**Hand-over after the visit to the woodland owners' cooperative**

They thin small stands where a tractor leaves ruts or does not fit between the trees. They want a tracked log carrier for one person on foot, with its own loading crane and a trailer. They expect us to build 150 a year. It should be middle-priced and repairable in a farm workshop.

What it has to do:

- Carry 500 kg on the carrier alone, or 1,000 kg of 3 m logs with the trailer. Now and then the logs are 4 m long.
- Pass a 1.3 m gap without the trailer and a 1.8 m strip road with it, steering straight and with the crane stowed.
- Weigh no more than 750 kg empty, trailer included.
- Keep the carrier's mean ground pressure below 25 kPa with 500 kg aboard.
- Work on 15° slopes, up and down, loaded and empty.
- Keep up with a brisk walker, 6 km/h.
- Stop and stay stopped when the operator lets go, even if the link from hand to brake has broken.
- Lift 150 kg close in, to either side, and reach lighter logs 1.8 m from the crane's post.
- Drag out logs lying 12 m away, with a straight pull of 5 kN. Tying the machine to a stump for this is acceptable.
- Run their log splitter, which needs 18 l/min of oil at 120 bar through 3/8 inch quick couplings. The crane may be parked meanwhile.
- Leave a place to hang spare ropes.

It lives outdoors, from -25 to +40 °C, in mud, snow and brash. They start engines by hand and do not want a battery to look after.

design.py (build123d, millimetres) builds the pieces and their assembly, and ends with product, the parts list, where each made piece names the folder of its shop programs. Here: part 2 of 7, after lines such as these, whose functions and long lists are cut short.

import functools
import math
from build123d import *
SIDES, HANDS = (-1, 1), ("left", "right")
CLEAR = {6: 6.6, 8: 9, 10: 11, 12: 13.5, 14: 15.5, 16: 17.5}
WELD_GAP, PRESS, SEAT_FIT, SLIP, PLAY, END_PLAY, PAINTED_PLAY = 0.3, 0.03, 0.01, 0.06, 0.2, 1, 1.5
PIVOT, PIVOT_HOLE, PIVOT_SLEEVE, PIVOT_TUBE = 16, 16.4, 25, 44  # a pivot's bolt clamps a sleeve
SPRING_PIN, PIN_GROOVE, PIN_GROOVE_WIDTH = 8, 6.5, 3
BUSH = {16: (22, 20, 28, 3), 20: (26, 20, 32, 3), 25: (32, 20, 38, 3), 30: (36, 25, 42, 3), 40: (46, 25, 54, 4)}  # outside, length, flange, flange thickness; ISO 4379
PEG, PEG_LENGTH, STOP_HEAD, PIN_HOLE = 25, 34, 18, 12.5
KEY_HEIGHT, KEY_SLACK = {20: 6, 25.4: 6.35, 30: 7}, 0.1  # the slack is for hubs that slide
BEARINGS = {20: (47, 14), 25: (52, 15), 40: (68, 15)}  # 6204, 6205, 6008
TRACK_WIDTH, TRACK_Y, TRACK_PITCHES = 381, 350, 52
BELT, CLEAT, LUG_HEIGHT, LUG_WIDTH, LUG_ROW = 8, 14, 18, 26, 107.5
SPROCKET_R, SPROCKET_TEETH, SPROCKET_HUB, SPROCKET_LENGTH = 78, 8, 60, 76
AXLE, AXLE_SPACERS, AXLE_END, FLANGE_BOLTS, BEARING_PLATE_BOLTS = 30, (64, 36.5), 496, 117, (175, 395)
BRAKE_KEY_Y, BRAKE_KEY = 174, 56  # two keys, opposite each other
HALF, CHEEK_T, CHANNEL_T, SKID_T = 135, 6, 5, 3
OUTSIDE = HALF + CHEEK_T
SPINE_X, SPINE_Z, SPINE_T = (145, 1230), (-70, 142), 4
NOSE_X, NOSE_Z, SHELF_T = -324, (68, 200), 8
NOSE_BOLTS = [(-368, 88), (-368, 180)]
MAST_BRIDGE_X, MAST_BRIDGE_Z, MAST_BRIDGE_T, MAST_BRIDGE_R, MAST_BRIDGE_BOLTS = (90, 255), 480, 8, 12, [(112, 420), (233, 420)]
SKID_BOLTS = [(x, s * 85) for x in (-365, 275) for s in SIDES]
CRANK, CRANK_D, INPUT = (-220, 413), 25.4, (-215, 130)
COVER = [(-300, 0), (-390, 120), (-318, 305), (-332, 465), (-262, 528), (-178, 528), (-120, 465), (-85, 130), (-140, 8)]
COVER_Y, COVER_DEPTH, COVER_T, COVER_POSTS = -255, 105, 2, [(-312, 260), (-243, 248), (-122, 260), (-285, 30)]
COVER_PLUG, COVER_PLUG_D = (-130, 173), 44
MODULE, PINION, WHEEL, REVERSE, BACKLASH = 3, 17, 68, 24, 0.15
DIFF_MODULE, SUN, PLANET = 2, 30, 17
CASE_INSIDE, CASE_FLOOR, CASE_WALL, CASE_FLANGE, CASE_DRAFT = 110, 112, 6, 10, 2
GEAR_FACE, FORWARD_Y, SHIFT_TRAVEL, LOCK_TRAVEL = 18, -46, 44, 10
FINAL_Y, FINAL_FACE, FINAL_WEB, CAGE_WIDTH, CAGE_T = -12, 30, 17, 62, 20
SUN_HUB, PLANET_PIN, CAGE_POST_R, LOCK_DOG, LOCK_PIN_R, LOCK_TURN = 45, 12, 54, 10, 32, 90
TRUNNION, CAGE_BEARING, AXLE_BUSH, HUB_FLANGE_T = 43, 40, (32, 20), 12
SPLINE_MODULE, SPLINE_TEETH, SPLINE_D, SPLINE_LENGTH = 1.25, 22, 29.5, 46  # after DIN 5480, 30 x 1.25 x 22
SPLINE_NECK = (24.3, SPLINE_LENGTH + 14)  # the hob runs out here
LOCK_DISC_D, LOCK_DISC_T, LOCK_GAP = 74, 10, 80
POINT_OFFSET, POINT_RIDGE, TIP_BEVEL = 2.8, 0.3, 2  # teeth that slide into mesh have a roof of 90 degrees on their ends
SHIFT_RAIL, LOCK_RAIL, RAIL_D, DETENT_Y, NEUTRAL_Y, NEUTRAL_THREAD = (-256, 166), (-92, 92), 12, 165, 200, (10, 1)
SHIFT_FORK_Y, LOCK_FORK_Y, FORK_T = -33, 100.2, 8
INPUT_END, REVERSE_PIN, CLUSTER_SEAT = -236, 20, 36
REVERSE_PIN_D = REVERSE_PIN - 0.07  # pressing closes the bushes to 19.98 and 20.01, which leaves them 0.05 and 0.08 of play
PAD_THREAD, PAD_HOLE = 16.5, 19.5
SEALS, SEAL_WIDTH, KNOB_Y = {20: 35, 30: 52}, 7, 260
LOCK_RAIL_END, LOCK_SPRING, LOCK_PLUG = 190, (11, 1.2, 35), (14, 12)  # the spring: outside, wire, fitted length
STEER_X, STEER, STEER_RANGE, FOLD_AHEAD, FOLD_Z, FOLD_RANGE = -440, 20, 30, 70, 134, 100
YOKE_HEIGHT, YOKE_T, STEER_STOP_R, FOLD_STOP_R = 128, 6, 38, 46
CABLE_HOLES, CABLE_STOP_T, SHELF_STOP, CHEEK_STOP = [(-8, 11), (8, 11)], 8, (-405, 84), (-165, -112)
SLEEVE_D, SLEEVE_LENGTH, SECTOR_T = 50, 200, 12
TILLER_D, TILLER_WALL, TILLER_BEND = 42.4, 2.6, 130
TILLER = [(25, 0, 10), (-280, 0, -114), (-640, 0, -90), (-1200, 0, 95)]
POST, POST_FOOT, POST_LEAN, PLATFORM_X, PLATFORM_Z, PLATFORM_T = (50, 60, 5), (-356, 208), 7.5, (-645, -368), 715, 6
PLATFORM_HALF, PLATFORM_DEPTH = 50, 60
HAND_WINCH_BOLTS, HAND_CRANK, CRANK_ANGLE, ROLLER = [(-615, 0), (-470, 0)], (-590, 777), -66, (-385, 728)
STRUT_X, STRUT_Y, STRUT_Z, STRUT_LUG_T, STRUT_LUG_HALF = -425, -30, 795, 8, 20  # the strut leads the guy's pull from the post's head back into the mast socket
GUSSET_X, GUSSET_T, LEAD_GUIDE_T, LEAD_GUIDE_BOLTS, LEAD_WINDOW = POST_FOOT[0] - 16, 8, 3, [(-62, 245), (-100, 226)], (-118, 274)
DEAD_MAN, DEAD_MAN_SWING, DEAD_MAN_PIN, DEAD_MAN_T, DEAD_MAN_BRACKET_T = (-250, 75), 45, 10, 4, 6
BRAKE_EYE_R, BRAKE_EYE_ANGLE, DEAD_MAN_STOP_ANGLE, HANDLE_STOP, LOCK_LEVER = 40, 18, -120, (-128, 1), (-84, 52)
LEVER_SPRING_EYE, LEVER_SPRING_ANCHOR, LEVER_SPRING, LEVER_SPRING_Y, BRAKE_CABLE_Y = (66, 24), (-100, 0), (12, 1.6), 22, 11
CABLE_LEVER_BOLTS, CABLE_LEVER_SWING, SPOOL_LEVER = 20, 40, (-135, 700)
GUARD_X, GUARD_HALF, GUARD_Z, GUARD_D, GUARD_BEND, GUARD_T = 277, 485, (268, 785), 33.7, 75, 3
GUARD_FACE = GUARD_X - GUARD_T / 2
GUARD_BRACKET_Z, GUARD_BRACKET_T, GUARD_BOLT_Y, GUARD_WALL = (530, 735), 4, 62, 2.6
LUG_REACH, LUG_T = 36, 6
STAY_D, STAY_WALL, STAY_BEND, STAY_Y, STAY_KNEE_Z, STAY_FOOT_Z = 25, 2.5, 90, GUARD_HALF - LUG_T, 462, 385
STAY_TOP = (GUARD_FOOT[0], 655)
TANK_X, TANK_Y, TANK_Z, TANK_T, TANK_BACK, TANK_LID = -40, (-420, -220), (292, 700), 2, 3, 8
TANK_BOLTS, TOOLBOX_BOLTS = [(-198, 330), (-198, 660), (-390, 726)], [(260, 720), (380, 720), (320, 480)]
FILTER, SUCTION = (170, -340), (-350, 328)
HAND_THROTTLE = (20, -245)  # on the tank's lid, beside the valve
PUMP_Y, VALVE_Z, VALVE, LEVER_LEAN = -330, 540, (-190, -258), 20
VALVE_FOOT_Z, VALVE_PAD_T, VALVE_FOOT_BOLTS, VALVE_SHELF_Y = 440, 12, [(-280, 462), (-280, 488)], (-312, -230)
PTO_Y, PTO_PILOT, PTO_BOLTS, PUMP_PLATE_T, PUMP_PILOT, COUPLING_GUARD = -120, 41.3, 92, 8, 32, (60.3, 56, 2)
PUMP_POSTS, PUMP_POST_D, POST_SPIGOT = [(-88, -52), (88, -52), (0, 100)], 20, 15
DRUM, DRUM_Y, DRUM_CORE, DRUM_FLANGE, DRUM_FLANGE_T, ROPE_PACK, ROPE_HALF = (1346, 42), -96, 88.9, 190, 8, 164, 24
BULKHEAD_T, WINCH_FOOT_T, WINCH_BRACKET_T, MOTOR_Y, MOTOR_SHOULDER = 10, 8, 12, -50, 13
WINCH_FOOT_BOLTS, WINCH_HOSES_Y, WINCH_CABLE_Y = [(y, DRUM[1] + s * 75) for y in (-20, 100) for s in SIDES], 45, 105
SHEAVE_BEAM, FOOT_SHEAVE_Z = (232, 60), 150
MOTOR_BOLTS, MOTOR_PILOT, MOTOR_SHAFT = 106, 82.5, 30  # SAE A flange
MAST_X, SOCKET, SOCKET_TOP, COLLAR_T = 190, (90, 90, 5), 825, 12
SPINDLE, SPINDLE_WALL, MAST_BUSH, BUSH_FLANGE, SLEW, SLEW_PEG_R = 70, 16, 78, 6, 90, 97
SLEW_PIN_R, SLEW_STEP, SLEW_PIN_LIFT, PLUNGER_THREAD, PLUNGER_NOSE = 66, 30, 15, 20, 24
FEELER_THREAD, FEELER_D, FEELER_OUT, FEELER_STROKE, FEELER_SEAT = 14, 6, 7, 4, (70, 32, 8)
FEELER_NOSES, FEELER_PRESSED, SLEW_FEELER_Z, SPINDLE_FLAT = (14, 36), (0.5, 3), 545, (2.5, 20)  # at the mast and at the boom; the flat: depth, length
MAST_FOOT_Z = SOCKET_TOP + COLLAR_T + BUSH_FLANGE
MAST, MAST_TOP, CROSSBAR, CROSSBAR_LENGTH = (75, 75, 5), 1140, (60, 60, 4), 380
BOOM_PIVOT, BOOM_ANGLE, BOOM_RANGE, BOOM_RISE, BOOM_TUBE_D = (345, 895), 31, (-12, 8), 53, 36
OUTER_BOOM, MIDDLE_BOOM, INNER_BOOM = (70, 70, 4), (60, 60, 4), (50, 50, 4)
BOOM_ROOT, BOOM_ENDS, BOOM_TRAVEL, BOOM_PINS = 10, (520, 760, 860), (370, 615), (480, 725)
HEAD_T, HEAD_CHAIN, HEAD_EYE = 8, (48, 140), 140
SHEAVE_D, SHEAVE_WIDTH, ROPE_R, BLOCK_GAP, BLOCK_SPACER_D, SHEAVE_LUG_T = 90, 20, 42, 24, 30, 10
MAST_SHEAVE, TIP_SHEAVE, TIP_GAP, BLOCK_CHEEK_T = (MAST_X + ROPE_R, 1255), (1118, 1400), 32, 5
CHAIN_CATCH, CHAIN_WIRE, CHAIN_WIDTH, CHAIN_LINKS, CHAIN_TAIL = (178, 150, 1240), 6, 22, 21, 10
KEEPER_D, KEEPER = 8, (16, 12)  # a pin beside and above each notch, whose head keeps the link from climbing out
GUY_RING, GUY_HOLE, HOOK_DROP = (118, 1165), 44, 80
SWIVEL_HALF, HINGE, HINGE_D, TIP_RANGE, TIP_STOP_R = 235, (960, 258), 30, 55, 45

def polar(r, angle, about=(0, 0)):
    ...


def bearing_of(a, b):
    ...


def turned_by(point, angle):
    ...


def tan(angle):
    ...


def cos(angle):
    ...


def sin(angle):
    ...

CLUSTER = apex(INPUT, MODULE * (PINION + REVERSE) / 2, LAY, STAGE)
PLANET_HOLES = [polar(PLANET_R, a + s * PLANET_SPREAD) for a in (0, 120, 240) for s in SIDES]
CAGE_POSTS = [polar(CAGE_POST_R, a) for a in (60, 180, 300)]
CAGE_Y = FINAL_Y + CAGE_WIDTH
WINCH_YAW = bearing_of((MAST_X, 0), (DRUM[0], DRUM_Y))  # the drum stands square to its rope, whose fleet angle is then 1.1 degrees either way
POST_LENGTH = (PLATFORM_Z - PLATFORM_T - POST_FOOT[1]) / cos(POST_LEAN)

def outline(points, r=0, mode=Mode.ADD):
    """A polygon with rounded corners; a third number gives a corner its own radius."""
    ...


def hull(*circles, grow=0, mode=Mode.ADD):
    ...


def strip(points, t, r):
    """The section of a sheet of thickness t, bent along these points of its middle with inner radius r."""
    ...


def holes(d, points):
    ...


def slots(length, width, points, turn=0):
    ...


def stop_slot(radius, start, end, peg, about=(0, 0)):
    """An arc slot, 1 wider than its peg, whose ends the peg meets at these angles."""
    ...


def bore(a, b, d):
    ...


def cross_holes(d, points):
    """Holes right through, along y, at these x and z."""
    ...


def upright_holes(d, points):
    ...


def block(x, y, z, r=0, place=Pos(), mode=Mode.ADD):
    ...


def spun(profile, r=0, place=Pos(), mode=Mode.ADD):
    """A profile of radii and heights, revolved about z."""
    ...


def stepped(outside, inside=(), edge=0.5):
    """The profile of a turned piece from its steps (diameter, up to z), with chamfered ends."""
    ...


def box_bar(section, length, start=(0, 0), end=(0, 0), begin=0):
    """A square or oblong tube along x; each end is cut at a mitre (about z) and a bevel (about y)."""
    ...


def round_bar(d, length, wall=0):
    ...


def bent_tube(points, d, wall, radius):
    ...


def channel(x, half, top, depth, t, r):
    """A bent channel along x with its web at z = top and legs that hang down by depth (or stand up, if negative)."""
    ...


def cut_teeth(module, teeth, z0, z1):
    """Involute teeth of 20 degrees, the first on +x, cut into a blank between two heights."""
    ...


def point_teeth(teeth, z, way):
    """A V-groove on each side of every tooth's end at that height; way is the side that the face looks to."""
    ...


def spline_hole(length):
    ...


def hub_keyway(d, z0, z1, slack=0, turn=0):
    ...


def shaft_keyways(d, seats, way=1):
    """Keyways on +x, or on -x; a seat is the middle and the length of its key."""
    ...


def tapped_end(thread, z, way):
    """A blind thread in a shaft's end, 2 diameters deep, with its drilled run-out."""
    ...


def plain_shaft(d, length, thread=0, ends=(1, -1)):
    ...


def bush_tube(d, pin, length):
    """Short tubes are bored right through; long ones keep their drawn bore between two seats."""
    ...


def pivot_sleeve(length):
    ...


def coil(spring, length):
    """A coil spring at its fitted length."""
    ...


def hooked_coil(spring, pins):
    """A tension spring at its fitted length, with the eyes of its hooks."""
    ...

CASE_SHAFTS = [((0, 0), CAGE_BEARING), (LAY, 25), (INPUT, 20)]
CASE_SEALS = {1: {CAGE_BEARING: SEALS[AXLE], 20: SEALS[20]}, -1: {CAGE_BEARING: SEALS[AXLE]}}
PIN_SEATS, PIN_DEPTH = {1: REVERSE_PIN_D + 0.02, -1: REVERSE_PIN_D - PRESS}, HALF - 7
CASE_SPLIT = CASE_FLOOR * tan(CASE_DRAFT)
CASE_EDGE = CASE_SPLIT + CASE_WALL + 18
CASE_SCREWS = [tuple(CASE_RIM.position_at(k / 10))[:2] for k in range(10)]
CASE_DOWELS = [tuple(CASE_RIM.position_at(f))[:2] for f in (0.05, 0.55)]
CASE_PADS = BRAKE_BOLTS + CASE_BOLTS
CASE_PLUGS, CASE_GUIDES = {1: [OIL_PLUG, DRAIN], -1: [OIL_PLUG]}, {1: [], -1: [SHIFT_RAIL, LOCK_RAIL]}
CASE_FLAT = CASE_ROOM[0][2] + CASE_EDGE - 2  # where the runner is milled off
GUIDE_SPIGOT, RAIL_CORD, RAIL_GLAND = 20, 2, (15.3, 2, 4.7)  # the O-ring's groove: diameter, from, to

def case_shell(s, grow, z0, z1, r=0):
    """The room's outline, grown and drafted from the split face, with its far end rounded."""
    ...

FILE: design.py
def case_outside(s, stock=0):
    """The half on side s: split face on z = 0, pads at z = s x HALF, with stock on the faces that are cut."""
    back = CASE_FLOOR + CASE_WALL
    body = case_shell(s, CASE_SPLIT + CASE_WALL, 0, back, 10) + case_shell(s, CASE_EDGE + 2 * stock * tan(CASE_DRAFT), -stock, CASE_FLANGE)
    shoulder = body.faces().filter_by(Plane.XY).sort_by_distance((0, 0, s * CASE_FLANGE)).filter_by(lambda face: face.inner_wires())[0]
    add(body.fillet(2, shoulder.inner_wires()[0].edges()))
    bosses = [(c, BEARINGS[d][0] / 2 + 8) for c, d in CASE_SHAFTS] + [(c, 13) for c in CASE_PADS] + [(CLUSTER, 18)]
    bosses += [(c, 16) for c in CASE_PLUGS[s] + CASE_GUIDES[s]]
    for centre, r in bosses:
        top = HALF + stock
        spun([(0, s * (CASE_FLOOR + 1)), (r + 3, s * (CASE_FLOOR + 1)), (r + 3, s * back), (r + 0.6, s * (back + 2.5)), (r + (HALF - top) * tan(CASE_DRAFT), s * top), (0, s * top)], place=Pos(*centre))


def case_half(s):
    case_outside(s)
    add(case_shell(s, CASE_SPLIT, 0, CASE_FLOOR, 4), mode=Mode.SUBTRACT)
    for centre, d in CASE_SHAFTS:
        seat, width = BEARINGS[d]
        seal = CASE_SEALS[s].get(d)
        bore((*centre, 0), (*centre, s * (CASE_INSIDE + width)), seat - SEAT_FIT)
        bore((*centre, 0), (*centre, s * (HALF if seal else CASE_INSIDE + width + 2)), seal or seat - 10)
    bore((*CLUSTER, 0), (*CLUSTER, s * PIN_DEPTH), REVERSE_PIN - 0.3)
    bore((*CLUSTER, 0), (*CLUSTER, s * (PIN_DEPTH - 0.5)), PIN_SEATS[s])
    for centre in CASE_PADS:
        bore((*centre, s * HALF), (*centre, s * (HALF - PAD_THREAD)), 10)
        bore((*centre, s * HALF), (*centre, s * (HALF - PAD_HOLE)), 8.5)
    block((CASE_FLAT, CASE_FLAT + 10), (-50, 50), (-CASE_FLANGE, CASE_FLANGE), mode=Mode.SUBTRACT)
    for centre in CASE_GUIDES[s]:
        upright_holes(GUIDE_SPIGOT, [centre])
    upright_holes(16, CASE_PLUGS[s])
    upright_holes(CLEAR[8], CASE_SCREWS)
    upright_holes(8, CASE_DOWELS)


def make_left_case():
    with BuildPart() as p:
        case_half(1)
    return p.part


def make_right_case():
    with BuildPart() as p:
        case_half(-1)
    return p.part


def tip_diameter(teeth, module=MODULE):
    return module * (teeth + 2)


INPUT_START = CASE_INSIDE + BEARINGS[20][1]
INPUT_KEYS = [(INPUT_START + 67, 80), (INPUT_START + 195, 50)]


def make_input_shaft():
    with BuildPart() as p:
        plain_shaft(20, INPUT_START - INPUT_END, 10, ends=(-1,))
        shaft_keyways(20, INPUT_KEYS)
    return p.part


def make_input_sleeve():
    with BuildPart() as p:
        round_bar(26.9, CASE_INSIDE - FORWARD_Y - 20, 3.2)
    return p.part


PINION_TEETH, PINION_LENGTH = (20, 20 + GEAR_FACE), 22 + GEAR_FACE
SLIDING_PINION = stepped([(42, 7 - PLAY), (32, 7 + FORK_T + PLAY), (42, PINION_TEETH[0]), (tip_diameter(PINION), PINION_TEETH[1]), (27, PINION_LENGTH)], [(20 + SLIP, PINION_LENGTH)])


def make_sliding_pinion():
    with BuildPart() as p:
        spun(SLIDING_PINION)
        cut_teeth(MODULE, PINION, *PINION_TEETH)
        for z, way in zip(PINION_TEETH, SIDES):
            point_teeth(PINION, z, way)
        hub_keyway(20, 0, PINION_LENGTH, KEY_SLACK)
    return p.part


LAY_START = CASE_INSIDE + BEARINGS[25][1]
LAY_TEETH = (LAY_START - FINAL_Y - 4, LAY_START - FORWARD_Y)
LAYSHAFT = stepped([(25, 15), (30, LAY_TEETH[0]), (tip_diameter(PINION), LAY_TEETH[1]), (30, 2 * LAY_START - 15), (25, 2 * LAY_START)], edge=1)
LAY_KEYS = [(LAY_TEETH[1] + 21, 28)]


def make_layshaft():
    with BuildPart() as p:
        spun(LAYSHAFT)
        cut_teeth(MODULE, PINION, *LAY_TEETH)
        shaft_keyways(30, LAY_KEYS)
    return p.part


def bevelled(profile, corner, way):
    """The profile with a bevel on the tips of the teeth at that corner, on the face that looks that way."""
    (r, z), k = corner, profile.index(corner)
    return profile[:k] + [(r, z - way * TIP_BEVEL), (r - TIP_BEVEL, z)][::way] + profile[k + 1:]


FIRST_WHEEL = bevelled(stepped([(tip_diameter(WHEEL), GEAR_FACE), (52, 2 * GEAR_FACE)], [(30 - PRESS, 2 * GEAR_FACE)]), (tip_diameter(WHEEL) / 2, GEAR_FACE), 1)
FIRST_WHEEL_HOLES = [polar(60, 60 * k) for k in range(6)]


def make_first_wheel():
    with BuildPart() as p:
        spun(FIRST_WHEEL)
        cut_teeth(MODULE, WHEEL, 0, GEAR_FACE)
        point_teeth(WHEEL, GEAR_FACE, 1)
        hub_keyway(30, 0, 2 * GEAR_FACE)
        upright_holes(25, FIRST_WHEEL_HOLES)
    return p.part


# The reverse cluster is hobbed as two pieces, which are then shrunk together; it runs on two flanged bushes, with oil holes between them
CLUSTER_LENGTH, CLUSTER_OIL = SHIFT_TRAVEL + GEAR_FACE, 5
REVERSE_GEAR = stepped([(tip_diameter(PINION), GEAR_FACE), (40, SHIFT_TRAVEL), (CLUSTER_SEAT + 2 * PRESS, CLUSTER_LENGTH)], [(BUSH[REVERSE_PIN][0], CLUSTER_LENGTH)])
REVERSE_WHEEL = stepped([(tip_diameter(REVERSE), GEAR_FACE)], [(CLUSTER_SEAT, GEAR_FACE)])
REVERSE_WHEEL[:2] = [(tip_diameter(REVERSE) / 2 - TIP_BEVEL, 0), (tip_diameter(REVERSE) / 2, TIP_BEVEL)]


def make_reverse_gear():
    with BuildPart() as p:
        spun(REVERSE_GEAR)
        cut_teeth(MODULE, PINION, 0, GEAR_FACE)
        cross_holes(CLUSTER_OIL, [(0, CLUSTER_LENGTH / 2)])
    return p.part


def make_reverse_wheel():
    with BuildPart() as p:
        spun(REVERSE_WHEEL)
        cut_teeth(MODULE, REVERSE, 0, GEAR_FACE)
        point_teeth(REVERSE, 0, -1)
    return p.part


def make_reverse_pin():
    with BuildPart() as p:
        plain_shaft(REVERSE_PIN_D, 2 * (PIN_DEPTH - PLAY))
    return p.part


def make_reverse_sleeve():
    with BuildPart() as p:
        round_bar(26.9, CASE_FLOOR - FORWARD_Y - BUSH[REVERSE_PIN][3] - 0.5, 3.2)
    return p.part


FINAL_WHEEL = stepped([(tip_diameter(WHEEL), FINAL_FACE)], [(SUN_HUB, FINAL_WEB), (170, FINAL_FACE)])


def make_final_wheel():
    with BuildPart() as p:
        spun(FINAL_WHEEL)
        cut_teeth(MODULE, WHEEL, 0, FINAL_FACE)
        upright_holes(PLANET_PIN, PLANET_HOLES)
        upright_holes(CLEAR[10], CAGE_POSTS)
    return p.part


# The cage runs in two ball bearings of its own, on the trunnions of hub and plate; each axle turns in a bush in its trunnion
TRUNNION_END, TRUNNION_SEAT, HUB_Y = CASE_INSIDE + BEARINGS[CAGE_BEARING][1], CAGE_BEARING + 2 * SEAT_FIT, FINAL_Y - 1
CAGE_HUB = stepped([(SUN_HUB - 0.02, FINAL_WEB - 1), (128, FINAL_WEB - 1 + HUB_FLANGE_T), (TRUNNION, CASE_INSIDE + HUB_Y), (TRUNNION_SEAT, TRUNNION_END + HUB_Y)], [(AXLE_BUSH[0], TRUNNION_END + HUB_Y)])
CAGE_PLATE = stepped([(134, CAGE_T), (TRUNNION, CASE_INSIDE - CAGE_Y), (TRUNNION_SEAT, TRUNNION_END - CAGE_Y)], [(LOCK_DISC_D + 1, LOCK_DISC_T + 2 * PLAY), (AXLE_BUSH[0], TRUNNION_END - CAGE_Y)])
PLANET_PIN_LENGTH, LOCK_DOG_HOLE = 90, LOCK_DOG + PLAY
LOCK_DOGS = [polar(LOCK_PIN_R, a) for a in (60, 180, 300)]


def make_cage_hub():
    with BuildPart() as p:
        spun(CAGE_HUB)
        upright_holes(10, CAGE_POSTS)
    return p.part


def make_cage_plate():
    with BuildPart() as p:
        spun(CAGE_PLATE)
        upright_holes(PLANET_PIN - PRESS, PLANET_HOLES)
        upright_holes(CLEAR[10], CAGE_POSTS)
        upright_holes(LOCK_DOG_HOLE, LOCK_DOGS)
    return p.part


SPLINE_BORE = 25


def lock_disc_blank():
    """Its three wide gaps let the dogs in over half of a turn."""
    root, rim = LOCK_PIN_R - LOCK_DOG / 2 - 1, LOCK_DISC_D / 2
    with BuildSketch() as disc:
        Circle(rim)
        for x, y in LOCK_DOGS:
            outline([(0, 0), *[polar(2 * rim, LOCK_TURN + bearing_of((0, 0), (x, y)) + s * LOCK_GAP / 2) for s in SIDES]], mode=Mode.SUBTRACT)
        Circle(root)
        holes(SPLINE_BORE, [(0, 0)])
    extrude(disc.sketch, amount=LOCK_DISC_T)


def make_lock_disc():
    with BuildPart() as p:
        lock_disc_blank()
        spline_hole(LOCK_DISC_T)
    return p.part


CAGE_POST_D = 18
CAGE_POST = stepped([(CAGE_POST_D, CAGE_WIDTH)], [(10.5, CAGE_WIDTH)])


def make_cage_post():
    with BuildPart() as p:
        spun(CAGE_POST)
    return p.part


SUN_TEETH, SUN_LENGTH = (10, 30), 30
SUN_GEAR = stepped([(SUN_HUB, SUN_TEETH[0]), (tip_diameter(SUN, DIFF_MODULE), SUN_LENGTH)], [(SPLINE_BORE, SUN_LENGTH)])
SUN_Y = (FINAL_Y + PLAY + SUN_TEETH[1], CAGE_Y - PLAY - SUN_TEETH[1])


def make_sun_gear():
    with BuildPart() as p:
        spun(SUN_GEAR)
        cut_teeth(DIFF_MODULE, SUN, *SUN_TEETH)
        spline_hole(SUN_LENGTH)
    return p.part


PLANET_FACE, PLANET_LENGTH = 40, CAGE_WIDTH - 2 * PLAY
PLANET_GEAR = stepped([(22, PLANET_LENGTH - PLANET_FACE), (tip_diameter(PLANET, DIFF_MODULE), PLANET_LENGTH)], [(PLANET_PIN + SLIP, PLANET_LENGTH)])


def make_planet_gear():
    with BuildPart() as p:
        spun(PLANET_GEAR)
        cut_teeth(DIFF_MODULE, PLANET, PLANET_LENGTH - PLANET_FACE, PLANET_LENGTH)
    return p.part


def axle_keys(s):
    """Middle, from the axle's inner end, and length of the keys for the brake and both sprockets."""
    start = s * SUN_Y[s > 0]
    return [(BRAKE_KEY_Y - start, BRAKE_KEY), (TRACK_Y - LUG_ROW - start, 63), (TRACK_Y + LUG_ROW - start, 63)]


AXLE_LENGTHS = (AXLE_END + SUN_Y[0], AXLE_END - SUN_Y[1])


def axle_profile(s):
    return stepped([(SPLINE_D, SPLINE_LENGTH), SPLINE_NECK, (AXLE, AXLE_LENGTHS[s > 0])], edge=1)


def drive_axle(s):
    """It is pushed into the closed gearbox; only its spline, which is smaller, passes the seal."""
    spun(axle_profile(s))
    tapped_end(10, AXLE_LENGTHS[s > 0], -1)
    cut_teeth(SPLINE_MODULE, SPLINE_TEETH, 0, SPLINE_LENGTH)
    shaft_keyways(AXLE, axle_keys(s))
    shaft_keyways(AXLE, axle_keys(s)[:1], -1)


def make_left_axle():
    with BuildPart() as p:
        drive_axle(-1)
    return p.part


def make_right_axle():
    with BuildPart() as p:
        drive_axle(1)
    return p.part


LOCK_Y = CAGE_Y + CAGE_T + LOCK_TRAVEL
LOCK_LENGTH, LOCK_FLANGE, LOCK_GROOVE, LOCK_DOG_LENGTH = CASE_INSIDE - LOCK_Y, 12, 50, 30
LOCK_COLLAR = stepped([(82, LOCK_FLANGE), (LOCK_GROOVE, LOCK_FLANGE + FORK_T + 2 * PLAY), (60, LOCK_LENGTH - 2), (48, LOCK_LENGTH)], [(TRUNNION + 0.1, LOCK_LENGTH)])


def make_lock_collar():
    """It slides on the cage's trunnion; its dogs pass through the cage plate into the lock disc."""
    with BuildPart() as p:
        spun(LOCK_COLLAR)
        for x, y in LOCK_DOGS:
            bore((x, y, 0), (x, y, LOCK_FLANGE), LOCK_DOG - PRESS)
    return p.part


def fork(groove, reach):
    """Its prongs lie in a groove of that diameter about the origin; the rail is at reach along x."""
    r = groove / 2 + 0.5
    with BuildSketch() as plate:
        outline([(-5, r + 9), (-5, r, 1), (r, r, r), (r, -r, r), (-5, -r, 1), (-5, -r - 9), (r, -r - 9, 12), (reach + 11, -11, 8), (reach + 11, 11, 8), (r, r + 9, 12)], 3)
        holes(CLEAR[8], [(reach, 0)])
    extrude(plate.sketch, amount=FORK_T)


def make_shift_fork():
    with BuildPart() as p:
        fork(32, math.dist(INPUT, SHIFT_RAIL))
    return p.part


def make_lock_fork():
    with BuildPart() as p:
        fork(LOCK_GROOVE, math.hypot(*LOCK_RAIL))
    return p.part


DETENT_DEPTH, DETENT_TOOL = 1.2, 6
SHIFT_RAIL_LENGTH, LOCK_RAIL_LENGTH = KNOB_Y - SHIFT_FORK_Y, LOCK_RAIL_END - LOCK_FORK_Y
SHIFT_NOTCHES = [y - SHIFT_FORK_Y + k * SHIFT_TRAVEL / 2 for y, k in ((DETENT_Y, 0), (DETENT_Y, 1), (DETENT_Y, 2), (NEUTRAL_Y, 1))]  # the last is for the neutral switch


def rail(length, notches):
    plain_shaft(RAIL_D, length, 8)
    for z in notches:
        add(Solid.make_torus(RAIL_D / 2 - DETENT_DEPTH + DETENT_TOOL / 2, DETENT_TOOL / 2, Plane.XY.offset(z)), mode=Mode.SUBTRACT)


def make_shift_rail():
    with BuildPart() as p:
        rail(SHIFT_RAIL_LENGTH, SHIFT_NOTCHES)
    return p.part


def make_lock_rail():
    with BuildPart() as p:
        plain_shaft(RAIL_D, LOCK_RAIL_LENGTH, 8)
    return p.part


RAIL_GUIDE_LENGTH = NEUTRAL_Y + 10 - CASE_FLOOR
RAIL_GUIDE = stepped([(GUIDE_SPIGOT + PRESS, HALF - CASE_FLOOR), (30, RAIL_GUIDE_LENGTH)], [(RAIL_D + SLIP, RAIL_GUIDE_LENGTH)])


def make_rail_guide():
    with BuildPart() as p:
        spun(RAIL_GUIDE)
        bore((0, 0, RAIL_GLAND[1]), (0, 0, RAIL_GLAND[2]), RAIL_GLAND[0])
        for y, d in ((DETENT_Y, 8), (NEUTRAL_Y, NEUTRAL_THREAD[0])):
            bore((0, 0, y - CASE_FLOOR), (20, 0, y - CASE_FLOOR), d)
    return p.part


LOCK_GUIDE_LENGTH = LOCK_RAIL_END + LOCK_SPRING[2] + LOCK_PLUG[1] - CASE_FLOOR
LOCK_GUIDE = stepped([(GUIDE_SPIGOT + PRESS, HALF - CASE_FLOOR), (26, LOCK_GUIDE_LENGTH)], [(RAIL_D + SLIP, LOCK_GUIDE_LENGTH)])


def make_lock_guide():
    """It shuts in the rail and the spring that presses the dogs home; a cable from the handle draws them out."""
    with BuildPart() as p:
        spun(LOCK_GUIDE)
        bore((0, 0, RAIL_GLAND[1]), (0, 0, RAIL_GLAND[2]), RAIL_GLAND[0])
        bore((0, 0, LOCK_GUIDE_LENGTH), (0, 0, LOCK_GUIDE_LENGTH - LOCK_PLUG[1] - 3), LOCK_PLUG[0])
    return p.part


def make_lock_spring():
    with BuildPart() as p:
        coil(LOCK_SPRING, LOCK_SPRING[2])
    return p.part


# Belt cover

def make_cover_face():
    with BuildPart() as p:
        with BuildSketch():
            outline(COVER, 6)
            offset(amount=COVER_T)
            holes(CLEAR[8], COVER_POSTS)
            holes(COVER_PLUG_D, [COVER_PLUG])
            holes(COUPLING_GUARD[0] - 2 * COUPLING_GUARD[2], [CRANK])
            holes(PUMP_POST_D + 4, [(CRANK[0] + x, CRANK[1] + z) for x, z in PUMP_POSTS])
        extrude(amount=COVER_T)
    return p.part


def make_coupling_guard():
    with BuildPart() as p:
        round_bar(*COUPLING_GUARD)
    return p.part


def cover_rim(corners):
    """A strip round these corners of the cover, from the middle of one side to the middle of another."""
    ends = [tuple(Vector(*a) * 0.499 + Vector(*b) * 0.501)[:2] for a, b in (corners[:2], corners[:-3:-1])]
    with BuildSketch() as section:
        strip([ends[0], *corners[1:-1], ends[1]], COVER_T, 5)
    extrude(section.sketch, amount=COVER_DEPTH)


def make_front_cover_rim():
    with BuildPart() as p:
        cover_rim(COVER[-1:] + COVER[:6])
    return p.part


def make_rear_cover_rim():
    with BuildPart() as p:
        cover_rim(COVER[4:] + COVER[:1])
    return p.part


def make_cover_post():
    with BuildPart() as p:
        plain_shaft(16, -COVER_Y - OUTSIDE, 8, ends=(-1,))
    return p.part


# Nose, front post and tiller

def make_nose_channel():
    with BuildPart() as p:
        channel(NOSE_Z, HALF, -NOSE_X, -68, CHANNEL_T, 6)
        cross_holes(CLEAR[12], [(z, -x) for x, z in NOSE_BOLTS])
    return p.part


def shelf_outline():
    outline([(NOSE_X, -HALF), (NOSE_X, HALF), (NOSE_X - 68, HALF), (STEER_X - 36, 30, 25), (STEER_X - 36, -30, 25), (NOSE_X - 68, -HALF)], 5)
    holes(PIVOT_HOLE, [(STEER_X, 0)])


def make_upper_shelf():
    with BuildPart() as p:
        with BuildSketch():
            shelf_outline()
            stop_slot(STEER_STOP_R, -STEER_RANGE, STEER_RANGE, STOP_HEAD, (STEER_X, 0))
        extrude(amount=SHELF_T)
    return p.part


def make_lower_shelf():
    with BuildPart() as p:
        with BuildSketch():
            shelf_outline()
            holes(CLEAR[8], SKID_BOLTS[:2])
        extrude(amount=SHELF_T)
    return p.part


def make_front_post():
    with BuildPart() as p:
        box_bar(POST, POST_LENGTH, (0, POST_LEAN), (0, POST_LEAN))
    return p.part


def make_post_gusset():
    inner = POST[0] / 2
    with BuildPart() as p:
        with BuildSketch():
            outline([(inner, 0), (HALF - 1, 0), (HALF - 1, 14, 6), (inner + 14, 100, 6), (inner, 100)])
            holes(CLEAR[8], [(-y, z - POST_FOOT[1]) for y, z in LEAD_GUIDE_BOLTS])
        extrude(amount=GUSSET_T)
    return p.part


def make_lead_guide():
    """Its window leads the stop button's wire to the engine."""
    with BuildPart() as p:
        with BuildSketch():
            outline([(-150, POST_FOOT[1] + 32), (-124, POST_FOOT[1] + 6), (-48, POST_FOOT[1] + 6), (-48, LEAD_WINDOW[1] + 24), (-150, LEAD_WINDOW[1] + 24)], 6)
            with Locations(LEAD_WINDOW):
                RectangleRounded(44, 26, 5, mode=Mode.SUBTRACT)
            holes(CLEAR[8], LEAD_GUIDE_BOLTS)
        extrude(amount=LEAD_GUIDE_T)
    return p.part


def make_winch_platform():
    with BuildPart() as p:
        channel(PLATFORM_X, PLATFORM_HALF, PLATFORM_Z, PLATFORM_DEPTH, PLATFORM_T, 10)
        upright_holes(CLEAR[10], HAND_WINCH_BOLTS)
    return p.part


def make_platform_floor():
    """It closes the platform to a box round the head of the post"""
    window = POST[1] / cos(POST_LEAN) + PLATFORM_T * tan(POST_LEAN)
    with BuildPart() as p:
        with BuildSketch():
            RectangleRounded(92, 2 * (PLATFORM_HALF - PLATFORM_T) - WELD_GAP, 3)
            RectangleRounded(window + WELD_GAP, POST[0] + WELD_GAP, 2 * POST[2], mode=Mode.SUBTRACT)
        extrude(amount=PLATFORM_T)
    return p.part


STRUT_ENDS = ((STRUT_X, PLATFORM_Z + LUG_REACH), (MAST_X - SOCKET[0] / 2 - LUG_REACH, STRUT_Z))


def make_strut():
    with BuildPart() as p:
        round_bar(STAY_D, math.dist(*STRUT_ENDS) - 2 * LUG_REACH, STAY_WALL)
    return p.part


def make_strut_lug():
    half = STRUT_LUG_HALF
    with BuildPart() as p:
        with BuildSketch():
            outline([(-LUG_REACH, -half), (half, -half, 16), (half, half, 16), (-LUG_REACH, half)])
            holes(CLEAR[12], [(0, 0)])
        extrude(amount=STRUT_LUG_T)
    return p.part


def make_lug():
    with BuildPart() as p:
        with BuildSketch():
            outline([(-LUG_REACH, -16), (18, -16, 12), (18, 16, 12), (-LUG_REACH, 16)])
            holes(CLEAR[10], [(0, 0)])
        extrude(amount=LUG_T)
    return p.part


def make_cable_stop():
    """The sheaths of the brake cables end here, in their adjusters."""
    with BuildPart() as p:
        with BuildSketch():
            outline([(-17, 0), (17, 0), (17, 22, 6), (-17, 22, 6)])
            holes(8, CABLE_HOLES)
        extrude(amount=CABLE_STOP_T)
    return p.part


YOKE_CABLES = [(STEER_STOP_R + 8, s * 8) for s in SIDES]
STEERING_TUBE_LENGTH = NOSE_Z[1] - NOSE_Z[0] - 2 * BUSH[PIVOT_SLEEVE][3] - END_PLAY
STEERING_TUBE, STEERING_SLEEVE = bush_tube(PIVOT_TUBE, PIVOT_SLEEVE, STEERING_TUBE_LENGTH), pivot_sleeve(NOSE_Z[1] - NOSE_Z[0])


def make_steering_tube():
    with BuildPart() as p:
        spun(STEERING_TUBE)
    return p.part


def make_steering_sleeve():
    with BuildPart() as p:
        spun(STEERING_SLEEVE)
    return p.part


def make_yoke():
    """It carries the tiller's sleeve in front, and the stop screw and both steering cables behind."""
    web, half, tail = SLEEVE_D / 2 + YOKE_T / 2 - FOLD_AHEAD, (YOKE_HEIGHT - YOKE_T) / 2, STEER_STOP_R + 18
    with BuildPart() as p:
        with BuildSketch(Plane.XZ):
            strip([(tail, half), (web, half), (web, -half), (tail, -half)], YOKE_T, 8)
        extrude(amount=52, both=True)
        upright_holes(PIVOT_TUBE + WELD_GAP, [(0, 0)])
        bore((STEER_STOP_R, 0, 0), (STEER_STOP_R, 0, YOKE_HEIGHT), CLEAR[12])
        for x, y in YOKE_CABLES:
            bore((x, y, 0), (x, y, -YOKE_HEIGHT), 7)
    return p.part


TILLER_SLEEVE = bush_tube(SLEEVE_D, HINGE_D, SLEEVE_LENGTH)


def make_tiller_sleeve():
    with BuildPart() as p:
        spun(TILLER_SLEEVE)
    return p.part


def make_sleeve_gusset():
    r = SLEEVE_D / 2
    with BuildPart() as p:
        with BuildSketch():
            outline([(r, -48, 1), (r, 48, 1), (-r - 9, 30, 28), (-r - 9, -30, 28)])
            holes(SLEEVE_D + WELD_GAP, [(0, 0)])
            with Locations((r, 0)):
                Rectangle(20, 30, mode=Mode.SUBTRACT)
        extrude(amount=6)
    return p.part


def make_sleeve_ear():
    with BuildPart() as p:
        with BuildSketch():
            hull((0, 0, SLEEVE_D / 2 + 8), (0, FOLD_STOP_R, 14))
            holes(SLEEVE_D + WELD_GAP, [(0, 0)])
            holes(CLEAR[12], [(0, FOLD_STOP_R)])
        extrude(amount=10)
    return p.part

def make_tiller_sector():
    with BuildPart() as p:
        with BuildSketch():
            outline([(30, -30, 28), (30, 68, 20), (-70, 68, 68), (-70, -52, 15)])
            holes(HINGE_D + WELD_GAP, [(0, 0)])
            stop_slot(FOLD_STOP_R, 90, 90 + FOLD_RANGE, STOP_HEAD)
        extrude(amount=SECTOR_T)
    return p.part


SECTOR_Y = SLEEVE_LENGTH / 2 + BUSH[HINGE_D][3] + PLAY
TILLER_Y = SECTOR_Y + SECTOR_T + TILLER_D / 2
COLLAR_D, COLLAR_LENGTH, STUB = 60, 50, (50, 50, 3)
TILLER_PIN_LENGTH = 2 * SECTOR_Y + SECTOR_T - 2 + COLLAR_LENGTH
TILLER_COLLAR = stepped([(COLLAR_D, COLLAR_LENGTH)], [(HINGE_D + 0.2, COLLAR_LENGTH)], edge=2)


def make_tiller_pin():
    with BuildPart() as p:
        plain_shaft(HINGE_D - SLIP, TILLER_PIN_LENGTH)
        cross_holes(CLEAR[8], [(0, COLLAR_LENGTH / 2)])
    return p.part


def make_tiller_collar():
    with BuildPart() as p:
        spun(TILLER_COLLAR)
        cross_holes(CLEAR[8], [(0, COLLAR_LENGTH / 2)])
    return p.part


def make_tiller_stub():
    with BuildPart() as p:
        box_bar(STUB, 95)
    return p.part


def make_tiller_tube():
    with BuildPart() as p:
        bent_tube(TILLER, TILLER_D, TILLER_WALL, TILLER_BEND)
    return p.part


# Each brake's own spring presses its arm with 176 N: 560 N m in all, which holds the loaded train on 26 degrees; with the linings worn, 151 N and 22 degrees.
# A broken cable leaves the brake on. The lever pulls 18 mm, of which the first 6 are slack for that wear; the hand presses with about 100 N and holds 30 N.
DEAD_MAN_BASE, BRAKE_EYE, PALM = TILLER_D / 2 - DEAD_MAN[1], polar(BRAKE_EYE_R, BRAKE_EYE_ANGLE), (140, 235, -31)
DEAD_MAN_STOP, LEVER_SPRING_ENDS = polar(BRAKE_EYE_R, DEAD_MAN_STOP_ANGLE), (LEVER_SPRING_ANCHOR, turned_by(LEVER_SPRING_EYE, DEAD_MAN_SWING))


def make_dead_man_bracket():
    stop, top = HANDLE_STOP[0] + CABLE_STOP_T + WELD_GAP / 2, LOCK_LEVER[1] + 16
    with BuildPart() as p:
        with BuildSketch():
            outline([(stop, DEAD_MAN_BASE), (28, DEAD_MAN_BASE), (16, 15, 12), (-36, 20, 10), (-48, top, 10), (stop, top, 10)])
            holes(DEAD_MAN_PIN - PRESS, [(0, 0)])
            holes(SPRING_PIN - PRESS, [LEVER_SPRING_ANCHOR])
            holes(CLEAR[8], [(LOCK_LEVER[0] + s * CABLE_LEVER_BOLTS, LOCK_LEVER[1]) for s in SIDES])
            stop_slot(BRAKE_EYE_R, DEAD_MAN_STOP_ANGLE, DEAD_MAN_STOP_ANGLE + DEAD_MAN_SWING, SPRING_PIN)
            slots(56, 32, [(-62, -20)])
        extrude(amount=DEAD_MAN_BRACKET_T)
    return p.part


def make_dead_man_lever():
    """One of the lever's two sides, as it lies on the grip."""
    near, far, top = PALM
    with BuildPart() as p:
        with BuildSketch():
            outline([(0, 13, 0), (70, 40, 12), (near - 5, top, 10), (far, top, 2), (far, top - 14), (near - 12, top - 14, 10), (66, -2, 10), (0, -13, 0)], 5)
            hull((0, 0, 13), (*DEAD_MAN_STOP, 9))
            holes(DEAD_MAN_PIN + 0.1, [(0, 0)])
            holes(SPRING_PIN - PRESS, [BRAKE_EYE, LEVER_SPRING_EYE, DEAD_MAN_STOP])
        extrude(amount=DEAD_MAN_T)
    return p.part


def make_palm_plate():
    with BuildPart() as p:
        with BuildSketch():
            RectangleRounded(PALM[1] - PALM[0], 32, 10)
        extrude(amount=DEAD_MAN_T)
    return p.part


def make_lever_spring():
    with BuildPart() as p:
        hooked_coil(LEVER_SPRING, LEVER_SPRING_ENDS)
    return p.part


# Guard and oil tank

GUARD_MIDDLE = sum(GUARD_Z) / 2
GUARD_HOOP = [(0, y, z - GUARD_MIDDLE) for y, z in ((0, GUARD_Z[1]), (GUARD_HALF, GUARD_Z[1]), (GUARD_HALF, GUARD_Z[0]), (0, GUARD_Z[0]))]
GUARD_BOLTS = [(s * GUARD_BOLT_Y, z) for z in GUARD_BRACKET_Z for s in SIDES]
SPOOL_LEVER_BOLTS = [(SPOOL_LEVER[0] + s * CABLE_LEVER_BOLTS, SPOOL_LEVER[1]) for s in SIDES]


def make_guard_hoop():
    with BuildPart() as p:
        bent_tube(GUARD_HOOP, GUARD_D, GUARD_WALL, GUARD_BEND)
    return p.part


def make_guard_plate():
    inset = GUARD_D / 2 + 0.1
    bolts = GUARD_BOLTS + TANK_BOLTS + TOOLBOX_BOLTS
    windows = [(s * y, z) for s in SIDES for y in (0, 115, 190, 265, 340, 440) for z in range(345, 740, 42) if s > 0 or y]
    with BuildPart() as p:
        with BuildSketch():
            with Locations((0, GUARD_MIDDLE)):
                RectangleRounded(2 * (GUARD_HALF - inset), GUARD_Z[1] - GUARD_Z[0] - 2 * inset, GUARD_BEND - inset)
            holes(CLEAR[10], bolts)
            holes(CLEAR[8], SPOOL_LEVER_BOLTS)
            slots(40, 20, [w for w in windows if all(math.dist(w, b) > 42 for b in bolts + SPOOL_LEVER_BOLTS)])
        extrude(amount=GUARD_T)
    return p.part


GUARD_BRACKET = MAST_X + SOCKET[0] / 2


def make_guard_bracket():
    """A hat section that holds the guard off the mast socket."""
    depth = GUARD_FACE - GUARD_BRACKET
    with BuildPart() as p:
        with BuildSketch():
            strip([(depth - 2, -84), (depth - 2, -36), (2, -24), (2, 24), (depth - 2, 36), (depth - 2, 84)], GUARD_BRACKET_T, 5)
        extrude(amount=30, both=True)
        for y, z in GUARD_BOLTS[:2]:
            bore((0, y, 0), (depth, y, 0), CLEAR[10])
    return p.part


def on_post(z):
    return POST_FOOT[0] - (z - POST_FOOT[1]) * tan(POST_LEAN)


STAY_KNEE = (on_post(STAY_KNEE_Z), STAY_KNEE_Z)
STAY_RISE = bearing_of(STAY_KNEE, STAY_TOP)
STAY_BOLT_Y = POST[0] / 2 + LUG_REACH
STAY_DIP = bearing_of((STAY_BOLT_Y, 0), (STAY_Y, (STAY_KNEE_Z - STAY_FOOT_Z) / cos(POST_LEAN)))


def stay_path():
    foot, top = Vector(on_post(STAY_FOOT_Z), -STAY_BOLT_Y, STAY_FOOT_Z), Vector(STAY_TOP[0], -STAY_Y, STAY_TOP[1])
    knee = Vector(STAY_KNEE[0], -STAY_Y, STAY_KNEE_Z)
    ends = [end + (knee - end).normalized() * LUG_REACH for end in (top, foot)]
    return [tuple(v) for v in (ends[0], knee, ends[1])]


def make_stay():
    with BuildPart() as p:
        bent_tube(stay_path(), STAY_D, STAY_WALL, STAY_BEND)
    return p.part


TANK_REAR = GUARD_FACE - TANK_BACK


def make_tank_shell():
    x, y0 = TANK_X + TANK_T / 2, TANK_Y[0] + TANK_T / 2
    with BuildPart() as p:
        with BuildSketch(Plane.XY.offset(TANK_Z[0])):
            strip([(TANK_REAR, y0), (x, y0), (x, TANK_Y[1])], TANK_T, 6)
        extrude(amount=TANK_Z[1] - TANK_Z[0])
        bore((TANK_X - 1, *SUCTION), (TANK_X + 5, *SUCTION), 22)
    return p.part


def make_tank_side():
    with BuildPart() as p:
        with BuildSketch():
            Rectangle(TANK_REAR - TANK_X - TANK_T, TANK_Z[1] - TANK_Z[0], align=Align.MIN)
        extrude(amount=TANK_T)
    return p.part


def tank_plan():
    outline([(TANK_REAR, TANK_Y[0] - 3), (TANK_REAR, TANK_Y[1] + 3), (TANK_X - 3, TANK_Y[1] + 3, 3), (TANK_X - 3, TANK_Y[0] - 3, 11)])


FILTER_BOLTS = [(FILTER[0] + s * 48, FILTER[1]) for s in SIDES]
THROTTLE_BOLTS = [(HAND_THROTTLE[0] + s * CABLE_LEVER_BOLTS, HAND_THROTTLE[1]) for s in SIDES]


def make_tank_lid():
    with BuildPart() as p:
        with BuildSketch():
            tank_plan()
            holes(66, [FILTER])
            holes(8, FILTER_BOLTS + THROTTLE_BOLTS)
        extrude(amount=TANK_LID)
    return p.part


def make_tank_floor():
    with BuildPart() as p:
        with BuildSketch():
            tank_plan()
        extrude(amount=TANK_BACK)
    return p.part


def make_tank_back():
    y0, y1, z0, z1 = TANK_Y[0] - 6, TANK_Y[1] + 40, TANK_Z[0] - TANK_BACK, TANK_Z[1] + 44
    with BuildPart() as p:
        with BuildSketch():
            outline([(y0, z0), (y1, z0), (y1, z1 - 60), (y1 - 60, z1), (y0, z1)], 3)
            holes(CLEAR[10], TANK_BOLTS)
        extrude(amount=TANK_BACK)
    return p.part


def make_suction_stub():
    with BuildPart() as p:
        round_bar(26.9, 55, 2.6)
    return p.part


VALVE_BOLTS = [(VALVE[0] + s * 62, VALVE[1]) for s in SIDES]
VALVE_FOOT_X, VALVE_UNDER = TANK_X - VALVE_PAD_T - CHANNEL_T, VALVE_Z - SHELF_T


def valve_seat(hole, t):
    y0, y1 = VALVE_SHELF_Y[0] - 5, VALVE_SHELF_Y[1] + 4
    with BuildSketch() as plate:
        outline([(y0, VALVE_FOOT_Z - 3), (y1 - 30, VALVE_FOOT_Z - 3), (y1, VALVE_UNDER - 30), (y1, VALVE_Z + 3), (y0, VALVE_Z + 3)], 3)
        holes(hole, VALVE_FOOT_BOLTS)
    extrude(plate.sketch, amount=t)


def make_valve_pad():
    with BuildPart() as p:
        valve_seat(10, VALVE_PAD_T)
    return p.part


def make_valve_foot():
    with BuildPart() as p:
        valve_seat(CLEAR[10], CHANNEL_T)
    return p.part


def make_valve_shelf():
    (y0, y1), front = VALVE_SHELF_Y, VALVE[0] - 80
    with BuildPart() as p:
        with BuildSketch():
            outline([(VALVE_FOOT_X, y0), (VALVE_FOOT_X, y1), (front, y1, 8), (front, y0 + 28, 8), (VALVE[0] + 20, y0, 20)])
            holes(8, VALVE_BOLTS)
        extrude(amount=SHELF_T)
    return p.part


def make_valve_gusset():
    front = VALVE[0] + 25
    with BuildPart() as p:
        with BuildSketch():
            outline([(VALVE_FOOT_X, VALVE_FOOT_Z), (VALVE_FOOT_X, VALVE_UNDER), (front, VALVE_UNDER), (front, VALVE_UNDER - 10, 4), (VALVE_FOOT_X - 10, VALVE_FOOT_Z, 4)])
        extrude(amount=CHANNEL_T)
    return p.part


# Pump mount. Spigots in reamed holes keep the pump on the crankshaft's axis, also after a change of belt

PUMP_BOLTS, PTO_HOLES = [polar(42, a) for a in (0, 180)], [polar(PTO_BOLTS / 2, 45 + 90 * k) for k in range(4)]
POST_SPAN, SPIGOT_LENGTH = PTO_Y - PUMP_Y - 2 * PUMP_PLATE_T, PUMP_PLATE_T - 1
PUMP_POST = stepped([(POST_SPIGOT - 0.02, SPIGOT_LENGTH), (PUMP_POST_D, SPIGOT_LENGTH + POST_SPAN), (POST_SPIGOT - 0.02, POST_SPAN + 2 * SPIGOT_LENGTH)])


def mount_plate(pilot, bolt_holes):
    with BuildSketch() as plate:
        hull(*[(*post, 16) for post in PUMP_POSTS])
        Circle(58)
        holes(POST_SPIGOT, PUMP_POSTS)
        holes(pilot, [(0, 0)])
        holes(CLEAR[8], bolt_holes)
    extrude(plate.sketch, amount=PUMP_PLATE_T)


def make_engine_plate():
    with BuildPart() as p:
        mount_plate(PTO_PILOT + PRESS, PTO_HOLES)
    return p.part


def make_pump_plate():
    with BuildPart() as p:
        mount_plate(PUMP_PILOT + PRESS, PUMP_BOLTS)
    return p.part


def make_pump_post():
    with BuildPart() as p:
        spun(PUMP_POST)
        tapped_end(10, 0, 1)
        tapped_end(10, POST_SPAN + 2 * SPIGOT_LENGTH, -1)
    return p.part


PULLEY_FACE, STUB_START, STUB_END, COUPLING_START, STUB_KEYS = 60, 20.5, 92, 65, [(19, 28)]  # from the middle of the belt, but the key from the stub's start
PUMP_STUB = stepped([(CRANK_D - 0.04, PULLEY_FACE - STUB_START), (36, PULLEY_FACE + 4 - STUB_START), (25, STUB_END - STUB_START)], [(10.5, STUB_END - STUB_START)])


def make_pump_stub():
    """It is keyed in the driver pulley's bore, and its screw draws the pulley onto the crankshaft."""
    with BuildPart() as p:
        spun(PUMP_STUB)
        shaft_keyways(CRANK_D, STUB_KEYS)
    return p.part


# Winch and mast socket

def make_drum_core():
    with BuildPart() as p:
        round_bar(DRUM_CORE, 2 * ROPE_HALF, 5)
    return p.part


def make_drum_flange():
    with BuildPart() as p:
        with BuildSketch():
            Circle(DRUM_FLANGE / 2)
            holes(SPROCKET_HUB + WELD_GAP, [(0, 0)])
            holes(8, [(0, DRUM_CORE / 2 + 12)])  # the rope's end is drawn through here, and a ferrule pressed on behind
        extrude(amount=DRUM_FLANGE_T)
    return p.part


WINCH_FOOT_X = SPINE_X[1] + BULKHEAD_T
WINCH_SHIFT = round((WINCH_FOOT_X - DRUM[0]) * tan(WINCH_YAW))  # so far to the right its rope and hoses pass the bulkhead


def hose_ways():
    slots(64, 36, [(WINCH_HOSES_Y + WINCH_SHIFT, DRUM[1])], 90)
    holes(16, [(WINCH_CABLE_Y + WINCH_SHIFT, DRUM[1])])


def make_bulkhead():
    with BuildPart() as p:
        with BuildSketch():
            outline([(-HALF, SPINE_Z[0], 12), (HALF, SPINE_Z[0], 12), (HALF, SPINE_Z[1]), (-HALF, SPINE_Z[1])], 3)
            with Locations((DRUM_Y + WINCH_SHIFT, DRUM[1] + 63)):
                RectangleRounded(2 * ROPE_HALF + 12, 54, 8, mode=Mode.SUBTRACT)
            hose_ways()
            holes(10, WINCH_FOOT_BOLTS)
        extrude(amount=BULKHEAD_T)
    return p.part


def make_winch_foot():
    y0, y1, z0, z1 = MOTOR_Y - WINCH_BRACKET_T + WINCH_SHIFT - 4, HALF - 3, DRUM[1] - 92, DRUM[1] + 92
    with BuildPart() as p:
        with BuildSketch():
            outline([(y0, z0, 2), (y1, z0), (y1, z1), (y0, z1, 2)], 12)
            hose_ways()
            holes(CLEAR[10], WINCH_FOOT_BOLTS)
        extrude(amount=WINCH_FOOT_T)
    return p.part


MOTOR_HOLES = [(0, s * MOTOR_BOLTS / 2) for s in SIDES]


def make_winch_bracket():
    foot = (WINCH_FOOT_X + WINCH_FOOT_T - DRUM[0] + (MOTOR_Y - WINCH_BRACKET_T - DRUM_Y) * sin(WINCH_YAW)) / cos(WINCH_YAW)
    with BuildPart() as p:
        with BuildSketch():
            outline([(foot, -88), (58, -68, 40), (58, 68, 40), (foot, 88)])
            holes(MOTOR_PILOT + 0.4, [(0, 0)])
            holes(12, MOTOR_HOLES)
        extrude(amount=WINCH_BRACKET_T)
    return p.part


def make_sheave_beam():
    with BuildPart() as p:
        box_bar(CROSSBAR, 2 * (HALF - SPINE_T), begin=SPINE_T - HALF)
    return p.part


def make_foot_lug():
    foot = SHEAVE_BEAM[1] + CROSSBAR[1] / 2 - FOOT_SHEAVE_Z
    with BuildPart() as p:
        with BuildSketch():
            outline([(-26, foot), (26, foot), (26, 24, 20), (-26, 24, 20)])
            holes(PIVOT_HOLE, [(0, 0)])
        extrude(amount=SHEAVE_LUG_T)
    return p.part


def make_mast_bridge():
    with BuildPart() as p:
        channel(MAST_BRIDGE_X, HALF, MAST_BRIDGE_Z, 85, MAST_BRIDGE_T, MAST_BRIDGE_R)
        cross_holes(CLEAR[16], MAST_BRIDGE_BOLTS)
        upright_holes(MAST_BUSH + PLAY, [(MAST_X, 0)])
    return p.part


def make_mast_gusset():
    """It stands against the socket and follows the bridge's bend."""
    r, inner = MAST_BRIDGE_R + MAST_BRIDGE_T, SOCKET[0] / 2
    corner = (HALF - r + r * tan(22.5), 0, r)
    with BuildPart() as p:
        with BuildSketch():
            outline([(inner, 0), corner, polar(r * tan(22.5), -45, corner), (HALF, 0), (HALF, 14, 6), (inner + 14, 120, 6), (inner, 120)])
        extrude(amount=8)
    return p.part


def make_mast_socket():
    at = SLEW_FEELER_Z - MAST_BRIDGE_Z
    with BuildPart() as p:
        box_bar(SOCKET, SOCKET_TOP - MAST_BRIDGE_Z)
        bore((at, 0, 0), (at, 0, SOCKET[1]), CLEAR[FEELER_THREAD])
    return p.part


def make_feeler_seat():
    with BuildPart() as p:
        with BuildSketch():
            RectangleRounded(*FEELER_SEAT[:2], 6)
            holes(FEELER_THREAD, [(0, 0)])
        extrude(amount=FEELER_SEAT[2])
    return p.part


def make_socket_collar():
    """Its two ears stop the slew, and its holes take the slew pin."""
    ear, rim, tip = PEG / 2, SLEW_PIN_R + 16, SLEW_PEG_R + 14
    with BuildPart() as p:
        with BuildSketch():
            Circle(rim)
            with Locations((ear + rim, 0)):
                Rectangle(2 * rim, 2 * rim, mode=Mode.SUBTRACT)
            outline([(ear, -tip), (34, -tip), (54, -50), (54, 50), (34, tip), (ear, tip)], 4)
            holes(MAST_BUSH + PLAY, [(0, 0)])
            holes(PIN_HOLE, [polar(SLEW_PIN_R, 180 + a) for a in range(-SLEW, SLEW + 1, SLEW_STEP)])
        extrude(amount=COLLAR_T)
    return p.part


MAST_BUSH_PROFILE = stepped([(94, BUSH_FLANGE), (MAST_BUSH, 40)], [(SPINDLE + 0.4, 40)], edge=1)


def make_mast_bush():
    with BuildPart() as p:
        spun(MAST_BUSH_PROFILE)
    return p.part


# Crane

SPINDLE_Z = MAST_BRIDGE_Z - MAST_BRIDGE_T - BUSH_FLANGE - 24
FOOT_T = 20


def make_mast_spindle():
    """The slew valve's plunger drops on the flat when the boom points straight back."""
    (depth, length), at = SPINDLE_FLAT, SLEW_FEELER_Z - SPINDLE_Z
    with BuildPart() as p:
        round_bar(SPINDLE, MAST_FOOT_Z + FOOT_T - SPINDLE_Z, SPINDLE_WALL)
        block((-SPINDLE, depth - SPINDLE / 2), (-SPINDLE, SPINDLE), (at - length / 2, at + length / 2), mode=Mode.SUBTRACT)
    return p.part


def make_mast_foot():
    with BuildPart() as p:
        with BuildSketch():
            outline([(47, -47), (47, 47), (-47, 47), (-SLEW_PEG_R - 24, 18), (-SLEW_PEG_R - 24, -18), (-47, -47)], 8)
            holes(PLUNGER_THREAD, [(-SLEW_PIN_R, 0)])
            holes(SPINDLE + WELD_GAP, [(0, 0)])
            holes(PEG + WELD_GAP, [(-SLEW_PEG_R, 0)])
        extrude(amount=FOOT_T)
    return p.part


def make_mast():
    with BuildPart() as p:
        box_bar(MAST, MAST_TOP - MAST_FOOT_Z - FOOT_T)
    return p.part


def make_crossbar():
    with BuildPart() as p:
        box_bar(CROSSBAR, CROSSBAR_LENGTH, begin=-CROSSBAR_LENGTH / 2)
        upright_holes(22, [(0, 0)])
    return p.part


CROSSBAR_TOP = MAST_TOP + CROSSBAR[1]


def on_boom(along, up):
    x, z = turned_by((along, up), BOOM_ANGLE)
    return (x + BOOM_PIVOT[0], z + BOOM_PIVOT[1])


HEAD_FRONT = BOOM_ENDS[2] + HEAD_T
CHAIN_HEAD = on_boom(HEAD_FRONT + CHAIN_WIRE / 2, HEAD_CHAIN[1])
CHAIN_YAW = bearing_of((CHAIN_CATCH[0], -CHAIN_CATCH[1]), (CHAIN_HEAD[0], -HEAD_CHAIN[0]))
CHAIN_SLOT, CATCH_FACE = CHAIN_WIRE + 4, 1.4


def make_chain_plate():
    middle = CHAIN_CATCH[2] - CROSSBAR_TOP
    top, seat = middle + 25, middle - 13
    with BuildPart() as p:
        with BuildSketch():
            outline([(-80, 0, 0), (36, 0, 0), (30, top), (CHAIN_SLOT / 2, top, 2), (CHAIN_SLOT / 2, seat, 2), (-CHAIN_SLOT / 2, seat, 2), (-CHAIN_SLOT / 2, top, 2), (-80, top)], 6)
            holes(KEEPER_D + 0.4, [(KEEPER[0], middle + KEEPER[1])])
        extrude(amount=8)
    return p.part


def make_sheave_lug():
    with BuildPart() as p:
        with BuildSketch():
            foot = CROSSBAR_TOP - MAST_SHEAVE[1]
            outline([(-ROPE_R - 20, foot), (-ROPE_R + 22, foot), (26, -10, 14), (2, 28, 14), (-ROPE_R - 20, foot + 16, 10)])
            holes(PIVOT_HOLE, [(0, 0)])
        extrude(amount=SHEAVE_LUG_T)
    return p.part


def make_guy_ring():
    reach = MAST_X - CROSSBAR[0] / 2 - GUY_RING[0]
    with BuildPart() as p:
        with BuildSketch():
            outline([(reach, -16, 0), (reach, 24, 0), (20, 42, 20), (-42, 42, 41), (-42, -42, 41), (20, -42, 20)])
            holes(GUY_HOLE, [(0, 0)])
        extrude(amount=8)
    return p.part


def make_boom_lug():
    back = MAST_X - BOOM_PIVOT[0] - 10
    with BuildPart() as p:
        with BuildSketch():
            outline([(back, -26), (26, -26, 24), (26, 34, 24), (back, 48)], 8)
            holes(PIVOT_HOLE, [(0, 0)])
        extrude(amount=8)
    return p.part


BOOM_TUBE_LENGTH = MAST[0] - 2 * BUSH[PIVOT][3] - 2 * PLAY
BOOM_TUBE = bush_tube(BOOM_TUBE_D, PIVOT, BOOM_TUBE_LENGTH)


def make_boom_tube():
    with BuildPart() as p:
        spun(BOOM_TUBE)
    return p.part


def make_outer_boom():
    with BuildPart() as p:
        box_bar(OUTER_BOOM, BOOM_ENDS[0] + 22, begin=-22)
        upright_holes(PIN_HOLE, [(BOOM_PINS[0], 0)])
        cross_holes(10.2, [(BOOM_ROOT - 5, 22)])
    return p.part


def make_middle_boom():
    with BuildPart() as p:
        box_bar(MIDDLE_BOOM, BOOM_ENDS[1] - BOOM_ROOT, begin=BOOM_ROOT)
        upright_holes(PIN_HOLE, [(BOOM_PINS[0] - f * BOOM_TRAVEL[0], 0) for f in (0, 0.5, 1)] + [(BOOM_PINS[1], 0)])
    return p.part
